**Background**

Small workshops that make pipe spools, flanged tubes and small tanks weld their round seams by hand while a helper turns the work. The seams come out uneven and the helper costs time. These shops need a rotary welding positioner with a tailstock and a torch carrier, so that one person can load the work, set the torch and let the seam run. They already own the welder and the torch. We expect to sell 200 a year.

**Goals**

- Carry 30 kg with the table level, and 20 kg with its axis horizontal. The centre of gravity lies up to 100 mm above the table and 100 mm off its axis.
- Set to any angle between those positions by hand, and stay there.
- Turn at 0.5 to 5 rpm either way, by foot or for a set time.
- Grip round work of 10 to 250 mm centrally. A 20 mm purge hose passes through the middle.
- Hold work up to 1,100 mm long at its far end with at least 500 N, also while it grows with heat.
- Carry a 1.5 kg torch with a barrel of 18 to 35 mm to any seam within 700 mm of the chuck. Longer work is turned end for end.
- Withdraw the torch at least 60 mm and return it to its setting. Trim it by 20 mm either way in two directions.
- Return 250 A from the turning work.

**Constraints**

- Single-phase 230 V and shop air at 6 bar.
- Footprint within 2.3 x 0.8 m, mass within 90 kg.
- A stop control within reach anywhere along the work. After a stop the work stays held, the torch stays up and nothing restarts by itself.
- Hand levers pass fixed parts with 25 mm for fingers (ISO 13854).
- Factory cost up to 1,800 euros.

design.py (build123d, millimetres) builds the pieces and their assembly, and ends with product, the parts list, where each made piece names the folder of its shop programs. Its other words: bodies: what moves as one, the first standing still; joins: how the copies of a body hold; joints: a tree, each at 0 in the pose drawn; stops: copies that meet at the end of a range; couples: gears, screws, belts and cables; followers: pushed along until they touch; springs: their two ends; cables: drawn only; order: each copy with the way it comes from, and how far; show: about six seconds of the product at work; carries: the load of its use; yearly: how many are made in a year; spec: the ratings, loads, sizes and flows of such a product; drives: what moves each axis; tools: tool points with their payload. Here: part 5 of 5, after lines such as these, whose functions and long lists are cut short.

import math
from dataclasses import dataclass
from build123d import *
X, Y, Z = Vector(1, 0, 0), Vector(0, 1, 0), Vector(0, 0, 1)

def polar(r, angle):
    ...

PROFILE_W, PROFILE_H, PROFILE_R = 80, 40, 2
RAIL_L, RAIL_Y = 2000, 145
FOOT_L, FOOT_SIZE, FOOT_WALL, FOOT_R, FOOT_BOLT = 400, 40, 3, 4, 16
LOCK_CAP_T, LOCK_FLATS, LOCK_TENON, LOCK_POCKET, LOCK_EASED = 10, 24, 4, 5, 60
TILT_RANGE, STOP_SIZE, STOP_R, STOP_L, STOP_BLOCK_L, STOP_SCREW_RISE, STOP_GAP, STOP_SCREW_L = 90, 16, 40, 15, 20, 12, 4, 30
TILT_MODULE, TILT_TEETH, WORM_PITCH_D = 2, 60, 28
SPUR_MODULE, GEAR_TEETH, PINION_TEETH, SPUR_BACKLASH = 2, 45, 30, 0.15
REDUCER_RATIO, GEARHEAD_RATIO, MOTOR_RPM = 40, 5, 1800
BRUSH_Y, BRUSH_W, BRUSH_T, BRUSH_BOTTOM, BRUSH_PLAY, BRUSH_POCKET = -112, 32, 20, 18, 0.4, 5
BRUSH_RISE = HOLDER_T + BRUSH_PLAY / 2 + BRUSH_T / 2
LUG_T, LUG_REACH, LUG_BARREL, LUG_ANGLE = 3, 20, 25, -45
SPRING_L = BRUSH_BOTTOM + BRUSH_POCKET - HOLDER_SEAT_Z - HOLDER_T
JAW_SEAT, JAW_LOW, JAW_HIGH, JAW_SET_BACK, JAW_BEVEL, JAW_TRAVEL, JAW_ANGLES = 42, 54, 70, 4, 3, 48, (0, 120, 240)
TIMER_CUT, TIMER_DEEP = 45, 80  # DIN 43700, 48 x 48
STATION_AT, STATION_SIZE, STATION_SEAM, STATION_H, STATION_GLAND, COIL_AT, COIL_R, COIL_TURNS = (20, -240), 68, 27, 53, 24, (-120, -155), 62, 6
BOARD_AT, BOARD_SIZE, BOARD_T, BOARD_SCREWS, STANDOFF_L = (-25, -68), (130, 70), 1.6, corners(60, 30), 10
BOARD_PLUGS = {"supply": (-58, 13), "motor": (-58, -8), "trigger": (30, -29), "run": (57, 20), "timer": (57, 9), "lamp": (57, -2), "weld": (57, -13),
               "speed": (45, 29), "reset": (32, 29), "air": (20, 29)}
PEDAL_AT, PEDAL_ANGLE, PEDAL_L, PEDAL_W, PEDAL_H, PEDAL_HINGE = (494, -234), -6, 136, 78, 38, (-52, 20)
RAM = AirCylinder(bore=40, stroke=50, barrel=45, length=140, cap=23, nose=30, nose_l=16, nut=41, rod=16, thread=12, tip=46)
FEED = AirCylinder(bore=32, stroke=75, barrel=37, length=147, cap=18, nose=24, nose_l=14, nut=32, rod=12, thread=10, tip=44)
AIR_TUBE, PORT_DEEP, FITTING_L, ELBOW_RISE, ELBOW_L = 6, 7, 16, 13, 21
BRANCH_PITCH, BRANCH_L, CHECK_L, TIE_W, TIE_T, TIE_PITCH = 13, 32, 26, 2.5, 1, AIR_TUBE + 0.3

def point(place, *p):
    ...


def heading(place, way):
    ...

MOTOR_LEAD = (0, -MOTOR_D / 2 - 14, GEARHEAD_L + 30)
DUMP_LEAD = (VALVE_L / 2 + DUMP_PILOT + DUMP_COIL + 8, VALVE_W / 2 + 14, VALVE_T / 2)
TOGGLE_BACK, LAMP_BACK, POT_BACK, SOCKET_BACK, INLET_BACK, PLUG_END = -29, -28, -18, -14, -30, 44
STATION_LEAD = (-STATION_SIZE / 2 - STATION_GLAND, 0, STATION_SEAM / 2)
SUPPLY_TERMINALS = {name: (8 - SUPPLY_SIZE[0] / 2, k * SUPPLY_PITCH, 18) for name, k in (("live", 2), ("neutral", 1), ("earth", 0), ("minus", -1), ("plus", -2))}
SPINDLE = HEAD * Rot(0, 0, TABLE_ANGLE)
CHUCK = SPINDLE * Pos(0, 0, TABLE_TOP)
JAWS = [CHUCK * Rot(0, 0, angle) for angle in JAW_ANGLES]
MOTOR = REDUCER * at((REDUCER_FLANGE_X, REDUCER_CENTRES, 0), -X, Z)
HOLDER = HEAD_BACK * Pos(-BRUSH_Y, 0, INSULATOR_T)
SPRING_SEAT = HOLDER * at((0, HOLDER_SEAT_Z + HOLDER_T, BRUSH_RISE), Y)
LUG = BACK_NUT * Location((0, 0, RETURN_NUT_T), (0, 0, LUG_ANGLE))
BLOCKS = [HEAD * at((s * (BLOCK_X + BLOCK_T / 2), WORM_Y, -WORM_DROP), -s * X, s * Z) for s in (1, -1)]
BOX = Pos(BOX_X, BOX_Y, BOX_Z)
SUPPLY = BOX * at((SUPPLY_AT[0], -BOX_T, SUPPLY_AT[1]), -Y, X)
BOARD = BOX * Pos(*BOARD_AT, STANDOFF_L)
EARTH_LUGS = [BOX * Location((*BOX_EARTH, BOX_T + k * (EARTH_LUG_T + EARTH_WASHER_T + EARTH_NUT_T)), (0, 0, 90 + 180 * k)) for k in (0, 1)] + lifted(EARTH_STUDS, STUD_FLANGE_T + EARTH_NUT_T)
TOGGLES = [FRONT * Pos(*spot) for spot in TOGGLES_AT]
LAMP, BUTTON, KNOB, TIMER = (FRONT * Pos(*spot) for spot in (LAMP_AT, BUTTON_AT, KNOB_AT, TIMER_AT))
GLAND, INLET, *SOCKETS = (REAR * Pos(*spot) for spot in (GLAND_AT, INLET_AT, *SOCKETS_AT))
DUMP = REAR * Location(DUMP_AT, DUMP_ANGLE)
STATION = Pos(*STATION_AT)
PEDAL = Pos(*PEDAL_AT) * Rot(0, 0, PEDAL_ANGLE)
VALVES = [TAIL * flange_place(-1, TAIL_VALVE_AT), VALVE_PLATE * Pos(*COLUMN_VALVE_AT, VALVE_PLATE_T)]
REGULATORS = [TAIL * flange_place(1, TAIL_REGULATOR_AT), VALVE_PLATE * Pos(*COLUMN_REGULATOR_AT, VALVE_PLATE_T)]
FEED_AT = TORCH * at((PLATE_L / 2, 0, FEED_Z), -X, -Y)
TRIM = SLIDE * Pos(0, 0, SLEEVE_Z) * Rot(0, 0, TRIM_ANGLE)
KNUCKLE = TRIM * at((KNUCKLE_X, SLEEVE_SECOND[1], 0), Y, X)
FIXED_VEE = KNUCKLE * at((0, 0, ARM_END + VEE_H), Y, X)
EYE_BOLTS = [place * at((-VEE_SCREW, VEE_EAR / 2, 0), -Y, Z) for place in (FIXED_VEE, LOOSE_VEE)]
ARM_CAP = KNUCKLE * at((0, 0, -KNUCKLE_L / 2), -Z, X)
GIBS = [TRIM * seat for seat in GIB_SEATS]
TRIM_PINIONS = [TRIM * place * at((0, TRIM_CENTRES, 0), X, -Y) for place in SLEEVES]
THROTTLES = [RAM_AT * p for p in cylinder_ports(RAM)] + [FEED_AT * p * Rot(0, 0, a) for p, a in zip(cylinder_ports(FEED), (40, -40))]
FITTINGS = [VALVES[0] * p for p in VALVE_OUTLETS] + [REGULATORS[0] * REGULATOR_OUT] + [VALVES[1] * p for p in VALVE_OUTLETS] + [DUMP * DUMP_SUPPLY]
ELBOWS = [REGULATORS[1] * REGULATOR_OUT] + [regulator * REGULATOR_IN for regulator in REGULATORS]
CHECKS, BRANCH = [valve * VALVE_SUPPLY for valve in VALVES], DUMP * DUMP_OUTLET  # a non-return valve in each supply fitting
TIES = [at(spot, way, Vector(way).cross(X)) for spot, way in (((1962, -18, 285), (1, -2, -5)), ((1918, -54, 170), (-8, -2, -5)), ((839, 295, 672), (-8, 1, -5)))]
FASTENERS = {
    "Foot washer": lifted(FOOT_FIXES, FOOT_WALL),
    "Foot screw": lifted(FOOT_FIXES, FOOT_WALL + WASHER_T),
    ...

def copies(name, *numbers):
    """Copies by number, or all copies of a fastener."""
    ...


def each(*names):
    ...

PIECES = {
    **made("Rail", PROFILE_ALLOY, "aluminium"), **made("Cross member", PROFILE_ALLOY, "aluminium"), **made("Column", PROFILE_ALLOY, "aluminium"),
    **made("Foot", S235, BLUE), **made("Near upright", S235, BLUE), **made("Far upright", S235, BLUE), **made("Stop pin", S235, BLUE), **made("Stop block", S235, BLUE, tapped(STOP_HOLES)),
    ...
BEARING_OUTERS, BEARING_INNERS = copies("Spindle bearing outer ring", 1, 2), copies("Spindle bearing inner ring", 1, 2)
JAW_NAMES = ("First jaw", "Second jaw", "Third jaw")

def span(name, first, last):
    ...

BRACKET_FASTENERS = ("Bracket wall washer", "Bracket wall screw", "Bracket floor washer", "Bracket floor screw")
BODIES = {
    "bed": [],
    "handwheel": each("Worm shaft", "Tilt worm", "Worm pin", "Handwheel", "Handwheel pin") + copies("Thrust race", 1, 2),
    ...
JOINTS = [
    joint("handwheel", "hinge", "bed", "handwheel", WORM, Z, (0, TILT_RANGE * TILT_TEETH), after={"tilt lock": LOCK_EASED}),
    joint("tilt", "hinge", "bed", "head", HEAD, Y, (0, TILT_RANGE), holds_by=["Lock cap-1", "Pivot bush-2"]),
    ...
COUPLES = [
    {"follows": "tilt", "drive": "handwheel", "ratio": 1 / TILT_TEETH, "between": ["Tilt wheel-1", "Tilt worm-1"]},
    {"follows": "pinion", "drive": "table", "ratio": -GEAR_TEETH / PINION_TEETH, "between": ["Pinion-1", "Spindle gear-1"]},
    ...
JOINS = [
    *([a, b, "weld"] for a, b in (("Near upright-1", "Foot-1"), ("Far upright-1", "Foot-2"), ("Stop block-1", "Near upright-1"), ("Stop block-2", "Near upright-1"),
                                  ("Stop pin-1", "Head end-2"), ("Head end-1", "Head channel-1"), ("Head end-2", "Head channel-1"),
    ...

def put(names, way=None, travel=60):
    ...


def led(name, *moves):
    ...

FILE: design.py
def fit(name, *numbers, travel=30):
    """Steps for fasteners, each along its own axis."""
    steps = {}
    for copy in copies(name, *numbers):
        way = heading(FASTENERS[name][int(copy.rpartition("-")[2]) - 1], Z)
        steps.setdefault(tuple(round(v, 6) for v in way), []).append(copy)
    return [put(names, way, travel) for way, names in steps.items()]


def group(name, *steps):
    return {"group": name, "steps": [s for step in steps for s in (step if isinstance(step, list) else [step])]}


def fit_air_set(k):
    return [put([f"Valve {part}-{k}" for part in ("body", "cap", "head", "lever")], heading(VALVES[k - 1], Z)), *fit("Valve screw", 2 * k - 1, 2 * k, travel=40),
            put([f"Regulator {part}-{k}" for part in ("body", "knob", "bowl", "gauge")], heading(REGULATORS[k - 1], Z)), *fit("Regulator screw", 2 * k - 1, 2 * k), *fit("Silencer", 2 * k - 1, 2 * k, travel=10)]


def fit_earth(*numbers):
    return [step for k in numbers for name in ("Earth lug", "Earth washer", "Earth nut") for step in fit(name, k, travel=15)]


def fit_throttles(*numbers):
    return [put([f"Throttle stem-{k}", f"Throttle elbow-{k}"], heading(THROTTLES[k - 1], Z)) for k in numbers]


ORDER = group(
    "rig",
    group("drive end", put("Head end-1"), put("Drive trunnion-1", Y)),
    group("idle end", put("Head end-2"), put("Idle trunnion-1", -Y), put("Stop pin-1", -Y)),
    group("bearing unit", put("Bearing housing-1"), put([BEARING_OUTERS[0], BEARING_INNERS[0]], Z), put(each("Outer spacer", "Inner spacer"), Z), put([BEARING_OUTERS[1], BEARING_INNERS[1]], Z), put("Housing circlip-1", Z)),
    group("pinion set", put("Pinion shaft-1"), put("Pinion key-1", X), put("Pinion-1", -Z, 120)),
    group("gear motor", put(each("Gearhead case", "Gearhead shaft", "Motor stator", "Motor rotor")), put("Gearhead key-1", Z)),
    group("drive", put("Head cover-1"), put(each("Reducer case", "Reducer wheel", "Reducer worm"), -Z), fit("Reducer screw"), put("@pinion set", Z, 110), fit("Pinion washer"), fit("Pinion nut"),
          put("@gear motor", -X), fit("Motor screw", travel=100)),
    group("brush holder", put("Brush base-1"), fit("Spring pilot"), fit("Spring pilot nut"), put("Brush spring-1", Z), put("Brush-1", Z), put("Brush strap-1", -X), put("Brush insulator-1", X), fit("Strap screw"),
          fit("Return washer", 1, travel=60), fit("Return bolt", travel=60), fit("Return washer", 2, travel=50), fit("Return nut", 1, travel=50), put("Return lug-1", -X), fit("Return nut", 2), fit("Return lock washer"), fit("Return nut", 3)),
    group("scroll set", put("Scroll-1"), put(copies("Chuck lever", 1, 2), -Z), fit("Lever screw")),
    group("chuck", put("Chuck body-1"), [put(f"{name}-1", heading(place, X), 110) for name, place in zip(JAW_NAMES, JAWS)], put("@scroll set", -Z), put("Scroll retainer-1", -Z), fit("Retainer screw"),
          [put(f"Top jaw-{k}", Z) for k in (1, 2, 3)], fit("Jaw screw")),
    group("head", put("Head channel-1"), put("@drive end", Y), put("@idle end", -Y), put("@bearing unit", Z), fit("Housing screw"), put("Spindle-1", Z, 100),
          led("Spindle key-1", heading(SPINDLE, X) * 8, -40 * Z), put("Spindle gear-1", -Z), put("Spindle nut-1", -Z), fit("Cover dowel"), put("@drive", -Z), fit("Cover screw"),
          put("@brush holder", -X), fit("Insulator screw"), put("Wheel key-1", Z), put("Tilt wheel-1", Y),
          put("Table-1", Z), fit("Table screw"), put("@chuck", Z), fit("Chuck bolt", travel=60)),
    group("near frame", put("Foot-1"), put("Near upright-1", Z), put(copies("Stop block", 1, 2), Y), put("Pivot bush-1", -Y), fit("Bush screw", 1, 2, 3), fit("Stop screw", travel=40), fit("Stop nut"),
          put(copies("Tie rod", 1, 2), Y), fit("Box stud"), fit("Stud nut")),
    group("far frame", put("Foot-2"), put("Far upright-1", Z), put("Pivot bush-2", Y), fit("Bush screw", 4, 5, 6)),
    [group(f"worm bearing {k}", put(f"Worm block-{k}"), put(f"Worm bush-{k}", heading(BLOCKS[k - 1], Z))) for k in (1, 2)],
    group("worm set", put("Worm shaft-1"), put("Tilt worm-1", X, 90), put("Worm pin-1", Y), put(["Thrust washer-1", "Thrust race-1"], X), put(["Thrust washer-2", "Thrust race-2"], -X, 150),
          put("@worm bearing 1", X), put("@worm bearing 2", -X, 150), put("Handwheel-1", -X), put("Handwheel pin-1", Y)),
    group("positioner", put("@head"), put("@near frame", -Y, 400), put("@far frame", Y, 80), fit("Tie rod screw"), put("Pivot cap-1", -Y), put("Lock cap-1", Y), fit("Lock spring", 1), fit("Lock spring", 2), fit("Cap screw"),
          led("@worm set", -12 * Z, -45 * Y, -320 * X), fit("Block screw"), fit("Block dowel")),
    group("front panel", put("Front panel-1"), fit("Earth stud", 1), fit("Earth stud nut", 1, travel=15), fit_earth(3), [put([f"Toggle switch-{k}", f"Toggle lever-{k}"], -X) for k in range(1, 5)], fit("Toggle nut"), put("Pilot lamp-1", X), put(each("Reset button", "Reset button cap"), X), fit("Lamp nut"),
          put(each("Potentiometer", "Potentiometer shaft"), -X), fit("Potentiometer nut"), put(each("Speed knob", "Knob inlay"), X), put(each("Timer", "Timer window"), X, 100), put("Timer clip-1", -X, 100)),
    group("dump valve", put(each("Dump valve", "Dump valve coil")), fit("Silencer", 5), fit("Push-in fitting", 6), fit("Push-in branch")),
    group("rear panel", put("Rear panel-1"), fit("Earth stud", 2), fit("Earth stud nut", 2, travel=15), fit_earth(4), put("Mains inlet-1", -X), fit("Inlet screw"),
          put(each("Motor socket", "Trigger socket", "Pedal socket", "Stop socket"), X), fit("Socket nut"), fit("Gland"), fit("Gland nut"), put("@dump valve", -X), fit("Dump valve screw", travel=40), fit("Dump valve nut")),
    group("control box", put("Box chassis-1"), put(copies("Standoff"), -Z), fit("Earth screw"), fit_earth(1, 2), put("Speed board-1", Z), fit("Board screw"),
          put("Power supply-1", -Y, 130), fit("Supply screw"), put("@front panel", X, 100), put("@rear panel", -X), fit("Panel screw")),
    group("box lid", put("Box cover-1"), fit("Earth stud", 3), fit("Earth stud nut", 3, travel=15), fit_earth(5), put(each("Box handle", "Handle cover"), Z), fit("Handle screw")),
    group("centre pack", put("Centre stub-1"), [put([f"Centre bearing outer ring-{k}", f"Centre bearing inner ring-{k}"], -X) for k in (2, 1)], put("Stub circlip-1", -X)),
    group("live centre", put("Centre cone-1"), put("@centre pack", X), put("Centre circlip-1", X)),  # a sleeve presses the pack in by its outer rings
    group("tailstock", put("Tailstock base-1"), put("Pedestal-1", Z), put(each("Ram head", "Ram barrel", "Ram end", "Ram rod"), X, 100), fit("Ram nose nut", travel=60), fit("Ram lock nut"), put("@live centre", -X),
          fit_throttles(1, 2), fit_air_set(1), fit("Push-in fitting", 1, 2, 3), fit("Check fitting", 1), fit("Push-in elbow", 2)),
    group("air panel", put("Valve plate-1"), fit_air_set(2), fit("Push-in fitting", 4, 5), fit("Check fitting", 2), fit("Push-in elbow", 3)),
    group("loose vee", put("Loose vee-1"), put("Fulcrum screw-1", heading(EYE_BOLTS[1], Z)), fit("Vee pin", 2)),
    group("torch clamp", put("Torch arm-1"), put("Fixed vee-1", heading(KNUCKLE, Z)), put("Clamp screw-1", heading(KNUCKLE, Z)), fit("Vee pin", 1), put("@loose vee", heading(KNUCKLE, Z)), fit("Clamp nut", travel=110)),
    group("reach tube", put("Reach tube-1"), put("Knuckle-1", heading(TRIM, -X)), put("Knuckle pin-1", heading(KNUCKLE, Z), 30), put("@torch clamp", heading(KNUCKLE, Z)),
          [put(name, heading(ARM_CAP, Z)) for name in ("Arm cap-1", "Swivel spring-1", "Swivel spring-2")], fit("Arm screw")),
    group("torch holder", put("Cross sleeve-1"), [put(f"Trim key-{k}", heading(GIBS[k - 1], Z)) for k in (1, 2)], fit("Key pin"), put("Rack tube-1", heading(TRIM, Z), 160), put("@reach tube", heading(TRIM, -X), 160),
          [put(f"{name}-{k}", heading(TRIM_PINIONS[k - 1], Z)) for k in (1, 2) for name in ("Trim pinion", "Trim bush")],
          put("Large knob-1", heading(TRIM_PINIONS[0], Z)), put("Small knob-1", heading(TRIM_PINIONS[1], Z)), fit("Knob screw", travel=8), fit("Lock screw")),
    group("torch slide", put("Torch plate-1"), put(each("Feed head", "Feed barrel", "Feed end", "Feed rod"), heading(FEED_AT, -Z)), fit("Feed nose nut", travel=220), fit("Feed lock nut", travel=220),
          put(each("Guide rail", "Guide carriage"), heading(FEED_AT, Z), 200), fit("Guide screw", 1, 2),
          {**fit("Guide screw", 3)[0], "aside": {"Guide carriage-1": list(heading(FEED_AT, Z) * 20)}}, fit_throttles(3, 4),
          put("Slide block-1", heading(FEED_AT, Z), 200), fit("Carriage screw"), put("@torch holder", -Y), fit("Tube screw")),
    put(copies("Rail", 1, 2)),
    put(span("Slot nut", 1, 4), -X, 420), put(span("Slot nut", 9, 12), X, 1350), put(span("Slot nut", 5, 8), X, 280),
    put("@positioner", Z), fit("Foot washer"), fit("Foot screw"),
    put("@control box", -Y), fit("Box screw", travel=130), put("@box lid", -Y, 130), fit("Box cover screw"), put(each("Motor plug", "Pedal plug", "Stop plug"), -X),
    put(each("Pedal base", "Pedal"), Z), put(each("Stop button base", "Stop button", "Stop button head"), -Y),
    put("@tailstock", Z), fit("Tailstock washer"), fit("Tailstock screw"),
    put("Cross member-1", Z), put(span("Slot nut", 13, 20), Y, 520), put(span("Corner bracket", 1, 4), Z), *(fit(name, 1, 2, 3, 4) for name in BRACKET_FASTENERS),
    put("Column-1", Z), put(span("Slot nut", 21, 28), Z, 910), put("Corner bracket-5", -Y), put("Corner bracket-6", -Y), put(span("Corner bracket", 7, 8), Y), *(fit(name, 5, 6, 7, 8) for name in BRACKET_FASTENERS),
    put("@air panel", Y), fit("Valve plate screw"), fit("Push-in elbow", 1),
    put("@torch slide", -Y), fit("Torch plate washer"), fit("Torch plate screw"),
    {"put": copies("Cable tie", 1, 2, 3), "in_place": "tied"},
)["steps"]


def mouth(body, place, spot=(0, 0, 0), way=Z):
    """A cable's end, with the way in which the cable leaves it."""
    return body, point(place, *spot), heading(place, way)


def cable(d, finish, *stations):
    """From one end to the other, through (body, x, y, z) points and through mouths that set its way."""
    points = [s[1] if len(s) == 3 else Vector(s[1:]) for s in stations]
    ways = [s[2] if len(s) == 3 else ((points[k + 1] - points[k]).normalized() + (points[k] - points[k - 1]).normalized()).normalized() for k, s in enumerate(stations)]
    ways[-1] = -ways[-1]
    return {"d": d, "finish": finish, "through": [[s[0], list(spot), list(way)] for s, spot, way in zip(stations, points, ways)]}


def coil(d, centre, r, start, quarters, lift=0):
    """Spare length that lies on the floor, wound clockwise."""
    return [mouth("bed", Location((*centre, lift + d * (0.5 + k / 3.6)), (0, 0, start - 90 * k)), (r, 0, 0), -Y) for k in range(quarters + 1)]


def wire(d, colour, start, end, *between):
    """A lead inside the control box, through points in the box's own coordinates."""
    return cable(d, f"{colour} plastic", start, *(("bed", *point(BOX, *p)) for p in between), end)


def behind(place, back, x=0, y=0):
    return mouth("bed", place, (x, y, back), -Z)


def toggle_tab(k, column=1, row=0):
    return behind(TOGGLES[k], TOGGLE_BACK, 5.25 * column, 9.5 * row)


def earth_barrel(number, side=0):
    return mouth("bed", EARTH_LUGS[number - 1], (1.3 * side, -10, 9))


def supply_terminal(name):
    return mouth("bed", SUPPLY, SUPPLY_TERMINALS[name])

def board_plug(name, shift=0, along=0):
    x, y = BOARD_PLUGS[name]
    return mouth("bed", BOARD, (x + along, y + shift, BOARD_T + 1))


def fitting_mouth(body, number):
    return mouth(body, FITTINGS[number - 1], (0, 0, FITTING_L))


def check_mouth(body, number):
    return mouth(body, CHECKS[number - 1], (0, 0, CHECK_L))


def elbow_mouth(body, place):
    return mouth(body, place, (ELBOW_L, 0, ELBOW_RISE), X)


def tied(body, number, side):
    return mouth(body, TIES[number - 1], (side * TIE_PITCH / 2, 0, 0))


def air_tube(start, *rest):
    return cable(AIR_TUBE, "#ee2f35 plastic", start, *rest)


def supply_tube(side, quarters, *rest):
    """From the dump valve over both feet, through a coil that pays out the travel along the bed, and on behind the far rail"""
    x, y, z = 67 + 3.2 * side, RAIL_Y + PROFILE_W / 2 + 7 - 3.2 * side, PROFILE_H + FOOT_SIZE + 3.3
    return cable(AIR_TUBE, "black plastic", mouth("bed", BRANCH, (0, side * BRANCH_PITCH / 2, BRANCH_L)), ("bed", x, -160 + 7 * side, 150), mouth("bed", Pos(x, -90, z + 4), way=Y), mouth("bed", Pos(x, 180, z), way=Y),
                 *coil(AIR_TUBE, (0, 300), 52 + 4 * side, 180, quarters, 7), mouth("bed", Pos(170, y, 3.2), way=X), *rest)


# Supplies and their loads
#   230 V AC, 1.2 A: fused inlet, power toggle in both cores, 24 V supply.
#   Earth: inlet, the chassis' screw, and from there the supply and a stud on each panel and on the cover. The frame is bonded by the box's studs, at masked holes.
#   24 V DC, 8.4 A: supply, stop socket, stop button, speed board with its resettable fuse and its self-holding main relay, which feeds motor, weld relay, timer, lamp and dump valve.
#     The stop button, or 30 N m on the table for over a second, drops that relay; only the green button pulls it in again.
#   Green button, 24 V: the board's reset plug, button, second pole of the auto or pedal toggle. At pedal it pulls the main relay in, at auto it starts the timer, so a reset never starts a seam.
#   Table motor, 4.2 A at most: the board's regulator with IR compensation, MOSFET, direction toggle, motor socket, lead in conduit.
#   Run signal, 30 mA: the board's 12 V, the timer's contact or the pedal socket, first pole of the auto or pedal toggle, and back to the board.
#   Weld trigger, dry contact: the board's relay, armed by the weld toggle, to the trigger socket. Speed potentiometer and lamp plug into the board.
#   Dump valve, 0.13 A: the board's air plug, lead through the gland.
#   Welding return, 300 A: table, brush, three leads, lug on the brass M10 bolt.
#   Air, 6 bar: the shop line goes into the dump valve's free fitting, and on to both regulators; each feeds a lever valve, and this both flow controls of its cylinder.
#     With the relay down the dump valve shuts off the shop and vents both regulators; a non-return fitting at each lever valve keeps the work clamped and the torch slide from sinking, until its lever is thrown or the trapped air has leaked away.
# The grey leads and the black ones outside the box have two cores, the potentiometer's three, and are drawn as one sheath
CABLES = [
    wire(2.5, "brown", behind(INLET, INLET_BACK, 8), toggle_tab(0, -1), (-88, -85, 72), (-60, -100, 125), (20, -84, 205), (80, -42, 208)),
    wire(2.5, "brown", toggle_tab(0, -1, 1), supply_terminal("live"), (80, -36, 218), (0, -30, 214), (-80, -34, 180), (-102, -36, 150)),
    wire(2.5, "blue", behind(INLET, INLET_BACK), toggle_tab(0), (-88, -77, 72), (-56, -90, 125), (20, -72, 198), (78, -30, 200)),
    wire(2.5, "blue", toggle_tab(0, 1, 1), supply_terminal("neutral"), (80, -24, 218), (0, -22, 206), (-66, -36, 170), (-96, -42, 136)),
    wire(2.5, "#9ac020", behind(INLET, INLET_BACK, -8), earth_barrel(1, -1), (-95, -52, 50), (-94, -26, 36)),
    wire(2.5, "#9ac020", earth_barrel(1, 1), supply_terminal("earth"), (-98, -22, 40), (-106, -42, 72), (-114, -46, 102), (-108, -37, 116)),
    wire(2.5, "#9ac020", earth_barrel(2, -1), earth_barrel(3), (-108, -22, 40), (-60, -40, 48), (0, -70, 70), (45, -100, 105), (100, -94, 113)),
    wire(2.5, "#9ac020", earth_barrel(2, 1), earth_barrel(4, -1), (-112, -18, 36), (-114, -22, 51)),
    wire(2.5, "#9ac020", earth_barrel(4, 1), earth_barrel(5), (-112, -36, 47), (-118, -52, 25), (-108, -68, 14), (-104, -86, 32)),
    wire(3, "red", supply_terminal("plus"), behind(SOCKETS[3], SOCKET_BACK, -3), (-101, -42, 102), (-96, -57, 124), (-108, -60, 143)),
    wire(3, "red", behind(SOCKETS[3], SOCKET_BACK, 3), board_plug("supply", 2.5), (-100, -67, 138), (-86, -62, 100), (-83, -53, 40)),
    wire(3, "black", supply_terminal("minus"), board_plug("supply", -2.5), (-94, -38, 108), (-76, -50, 85), (-79, -58, 40)),
    wire(6, "black", board_plug("motor"), toggle_tab(3), (-72, -76, 60), (-20, -62, 125), (60, -34, 160)),
    wire(6, "black", toggle_tab(3, -1, 1), behind(SOCKETS[0], SOCKET_BACK), (60, -38, 176), (-20, -58, 170), (-80, -63, 179)),
    wire(4, "grey", board_plug("speed"), behind(KNOB, POT_BACK), (21, -41, 50), (38, -50, 108), (80, -57, 127)),
    wire(1.6, "violet", board_plug("run", -1), behind(TIMER, -TIMER_DEEP, -12, 3), (25, -55, 36), (30, -67, 60)),
    wire(1.6, "violet", behind(TIMER, -TIMER_DEEP, -12, 5), behind(SOCKETS[2], SOCKET_BACK, -3), (38, -69, 78), (-20, -72, 118), (-85, -91, 143)),
    wire(1.6, "violet", behind(TIMER, -TIMER_DEEP, -12, 12), toggle_tab(1, -1, 1), (42, -74, 88), (48, -88, 140), (80, -93, 172)),
    wire(1.6, "violet", toggle_tab(1, -1, -1), behind(SOCKETS[2], SOCKET_BACK, 3), (60, -96, 150), (-20, -106, 140), (-85, -99, 145)),
    wire(1.6, "violet", board_plug("run", 1), toggle_tab(1, -1), (28, -50, 50), (36, -75, 125), (78, -90, 162)),
    wire(4, "grey", board_plug("timer"), behind(TIMER, -TIMER_DEEP, 0, -10), (33, -59, 36), (43, -58, 51)),
    wire(1.6, "white", board_plug("reset", along=-2), behind(BUTTON, LAMP_BACK, 3), (5, -42, 60), (20, -55, 150), (65, -55, 201)),
    wire(1.6, "white", behind(BUTTON, LAMP_BACK, -3), toggle_tab(1), (92, -64, 200), (82, -73, 183), (92, -79, 167)),
    wire(1.6, "white", board_plug("reset", along=2), toggle_tab(1, 1, -1), (12, -45, 60), (46, -64, 122), (82, -80, 152)),
    wire(1.6, "white", behind(TIMER, -TIMER_DEEP, 4, 14), toggle_tab(1, 1, 1), (44, -60, 94), (46, -77, 148), (80, -82, 172)),
    *(wire(1.6, colour, board_plug("lamp", 1.25 * s), behind(LAMP, LAMP_BACK, 3 * s), (30, s - 76, 50), (20, s - 94, 140), (70, 2 * s - 90, 202)) for s, colour in ((1, "red"), (-1, "black"))),
    *(wire(1.6, "orange", board_plug("weld", 1.5 * s), toggle_tab(2, -1, row), (24, s - 84, 50), (12, s - 76, 125), (65, s - 68, 163 + 7 * row)) for s, row in ((1, 0), (-1, 1))),
    wire(4, "grey", board_plug("trigger"), behind(SOCKETS[1], SOCKET_BACK), (2, -97, 50), (-30, -84, 150), (-90, -94, 179)),
    cable(4, "black rubber", board_plug("air"), *(("bed", *point(BOX, *p)) for p in ((-8, -38, 80), (-34, -43, 165), (-90, -52, 208))), mouth("bed", GLAND, (0, 0, -10)), mouth("bed", GLAND, (0, 0, 22)),
          ("bed", 36, -258, 294), ("bed", 56, -226, 290), mouth("bed", DUMP, DUMP_LEAD, X)),
    cable(10, "black rubber", mouth("bed", SOCKETS[0], (0, 0, PLUG_END)), ("bed", -18, -262, 232), ("bed", -35, -210, 134), ("bed", -19, -161, 108), ("bed", 13, -131, 145), ("head", 38, -140, 228),
          mouth("head", MOTOR, MOTOR_LEAD, -Y)),  # hangs in a loop that the tilt takes up
    cable(6, "black rubber", mouth("bed", SOCKETS[2], (0, 0, PLUG_END)), ("bed", 4, -312, 190), ("bed", 35, -302, 80), ("bed", 110, -265, 6), ("bed", 300, -198, 4), ("bed", 375, -222, 7),
          mouth("bed", PEDAL, (-PEDAL_L / 2 - 6, 0, 9), -X)),
    cable(6, "black rubber", mouth("bed", STATION, STATION_LEAD, -X), *coil(6, COIL_AT, COIL_R, -90, 4 * COIL_TURNS - 1), ("bed", -54, -228, 85), ("bed", -14, -280, 195), mouth("bed", SOCKETS[3], (0, 0, PLUG_END))),
    *(cable(6, "black rubber", mouth("brush", HOLDER, (10 * k, BRUSH_BOTTOM + 4, BRUSH_RISE + BRUSH_T / 2)), mouth("head", HOLDER, (6 * k - 34, BRUSH_BOTTOM + 4 + 2 * k, 62 + 7 * k), -X),
            mouth("head", LUG, Vector(0, -LUG_REACH, LUG_BARREL) + polar(3.5, 120 * k))) for k in (-1, 0, 1)),
    supply_tube(1, 5, ("bed", 800, 189, 3.2), ("tailstock", 1690, 189, 3.2), ("tailstock", 1770, 210, 22), ("tailstock", 1792, 188, 56), ("tailstock", 1800, 105, 58), ("tailstock", 1803, 68, 100), elbow_mouth("tailstock", ELBOWS[1])),
    supply_tube(-1, 13, ("bed", 400, 195, 3.2), ("cross member", 620, 215, 3.2), ("cross member", 690, 330, 30), ("column", 735, 325, 150), ("column", 775, 335, 290), elbow_mouth("column", ELBOWS[2])),
    air_tube(elbow_mouth("tailstock", THROTTLES[0]), ("tailstock", 1840, 12, 357), ("tailstock", 1915, 12, 340), tied("tailstock", 1, -1), tied("tailstock", 2, -1), ("tailstock", 1860, -53, 158), fitting_mouth("tailstock", 1)),
    air_tube(elbow_mouth("tailstock", THROTTLES[1]), ("tailstock", 1940, -6, 332), tied("tailstock", 1, 1), tied("tailstock", 2, 1), ("tailstock", 1860, -55, 143), fitting_mouth("tailstock", 2)),
    air_tube(fitting_mouth("tailstock", 3), ("tailstock", 1696, 50, 176), ("tailstock", 1677, 2, 165), ("tailstock", 1699, -41, 154), check_mouth("tailstock", 1)),
    air_tube(elbow_mouth("column", ELBOWS[0]), ("column", 754, 316, 378), ("column", 772, 318, 330), ("column", 808, 303, 322), ("column", 806, 292, 354), check_mouth("column", 2)),
    air_tube(elbow_mouth("torch bracket", THROTTLES[2]), ("torch bracket", 895, 150, 890), ("torch bracket", 955, 138, 932), ("torch bracket", 1020, 165, 922), ("torch bracket", 1042, 220, 845), ("torch bracket", 985, 272, 758),
             tied("column", 3, 1), ("column", 670, 302, 562), ("column", 628, 298, 485), ("column", 640, 293, 405), fitting_mouth("column", 4)),
    air_tube(elbow_mouth("torch bracket", THROTTLES[3]), ("torch bracket", 1022, 172, 914), ("torch bracket", 1046, 226, 842), ("torch bracket", 988, 278, 754),
             tied("column", 3, -1), ("column", 666, 308, 560), ("column", 620, 303, 478), ("column", 632, 295, 388), fitting_mouth("column", 5)),
]

product = {
    "name": "Girth-welding rig with tilting positioner, torch column and air tailstock",
    "yearly": 200,
    "pieces": PIECES,
    "bodies": BODIES,
    "joins": JOINS,
    "joints": JOINTS,
    "couples": COUPLES,
    "stops": [{"joint": "tilt", "at": angle, "between": ["Stop pin-1", screw]} for angle, screw in zip((0, TILT_RANGE), copies("Stop screw"))],
    "followers": [{"joint": "brush", "between": ["Brush-1", "Table-1"], "toward": 1}],
    "springs": [{"copy": "Brush spring-1", "from": ["head", list(SPRING_SEAT.position)], "to": ["brush", list(point(SPRING_SEAT, 0, 0, SPRING_L))]}],
    "drives": [
        # The reducer bears 21 N m, which the spur pair raises to 30; the board trips there, at 2.9 A, after a second. For that second of starting it allows 4.2 A,
        # at which the motor gives 0.39 N m, and 300:1 at 39% makes that 45.
        {"joint": "table", "by": ["Motor stator-1", "Motor rotor-1"], "rated": 30, "peak": 45, "speed": 6 * MOTOR_RPM * PINION_TEETH / (GEAR_TEETH * REDUCER_RATIO * GEARHEAD_RATIO)},
        {"joint": "ram", "by": ["Ram barrel-1", "Ram rod-1"], "rated": 630, "peak": 750, "speed": 100},
        {"joint": "torch feed", "by": ["Feed barrel-1", "Feed rod-1"], "rated": 400, "peak": 480, "speed": 100},
    ],
    "tools": [{"on": "Chuck body-1", "at": list(point(CHUCK, 0, 0, JAW_HIGH)), "payload_kg": 30}, {"on": "Fixed vee-1", "at": list(FIXED_VEE.position), "payload_kg": 1.5}],
    "carries": [{"on": ["Chuck body-1"], "newtons": 300}],
    "cables": CABLES,
    "order": ORDER,
    "show": [
        {"move": {"scroll": 720, "speed knob": 90, "tilt lock": LOCK_EASED}, "seconds": 0.8},
        {"move": {"handwheel": TILT_RANGE * TILT_TEETH, "tailstock setting": -700, "column travel": -100, "column reach": -68, "torch height": -220}, "seconds": 2},
        {"move": {"tilt lock": 0, "ram lever": 20, "ram": RAM.stroke, "torch swivel": 90}, "seconds": 0.7},
        {"move": {"feed lever": 20, "torch feed": FEED.stroke, "cross knob": 100, "reach knob": 100}, "seconds": 0.8},
        {"move": {"pedal": 2.8, "table": 360, "centre": -360}, "seconds": 2.5, "steady": True},
        {"move": {"pedal": 0, "feed lever": 0, "torch feed": 0, "ram lever": 0, "ram": 0}, "seconds": 0.7},
    ],
    "spec": {
        "grams": 78000, "volts": 230, "watts": 200,
        "loads": [{"joint": "handwheel", "newtons": 150}, {"joint": "scroll", "newtons": 200}, {"on": "Centre cone-1", "newtons": 750, "way": [1, 0, 0]}],
    },
}
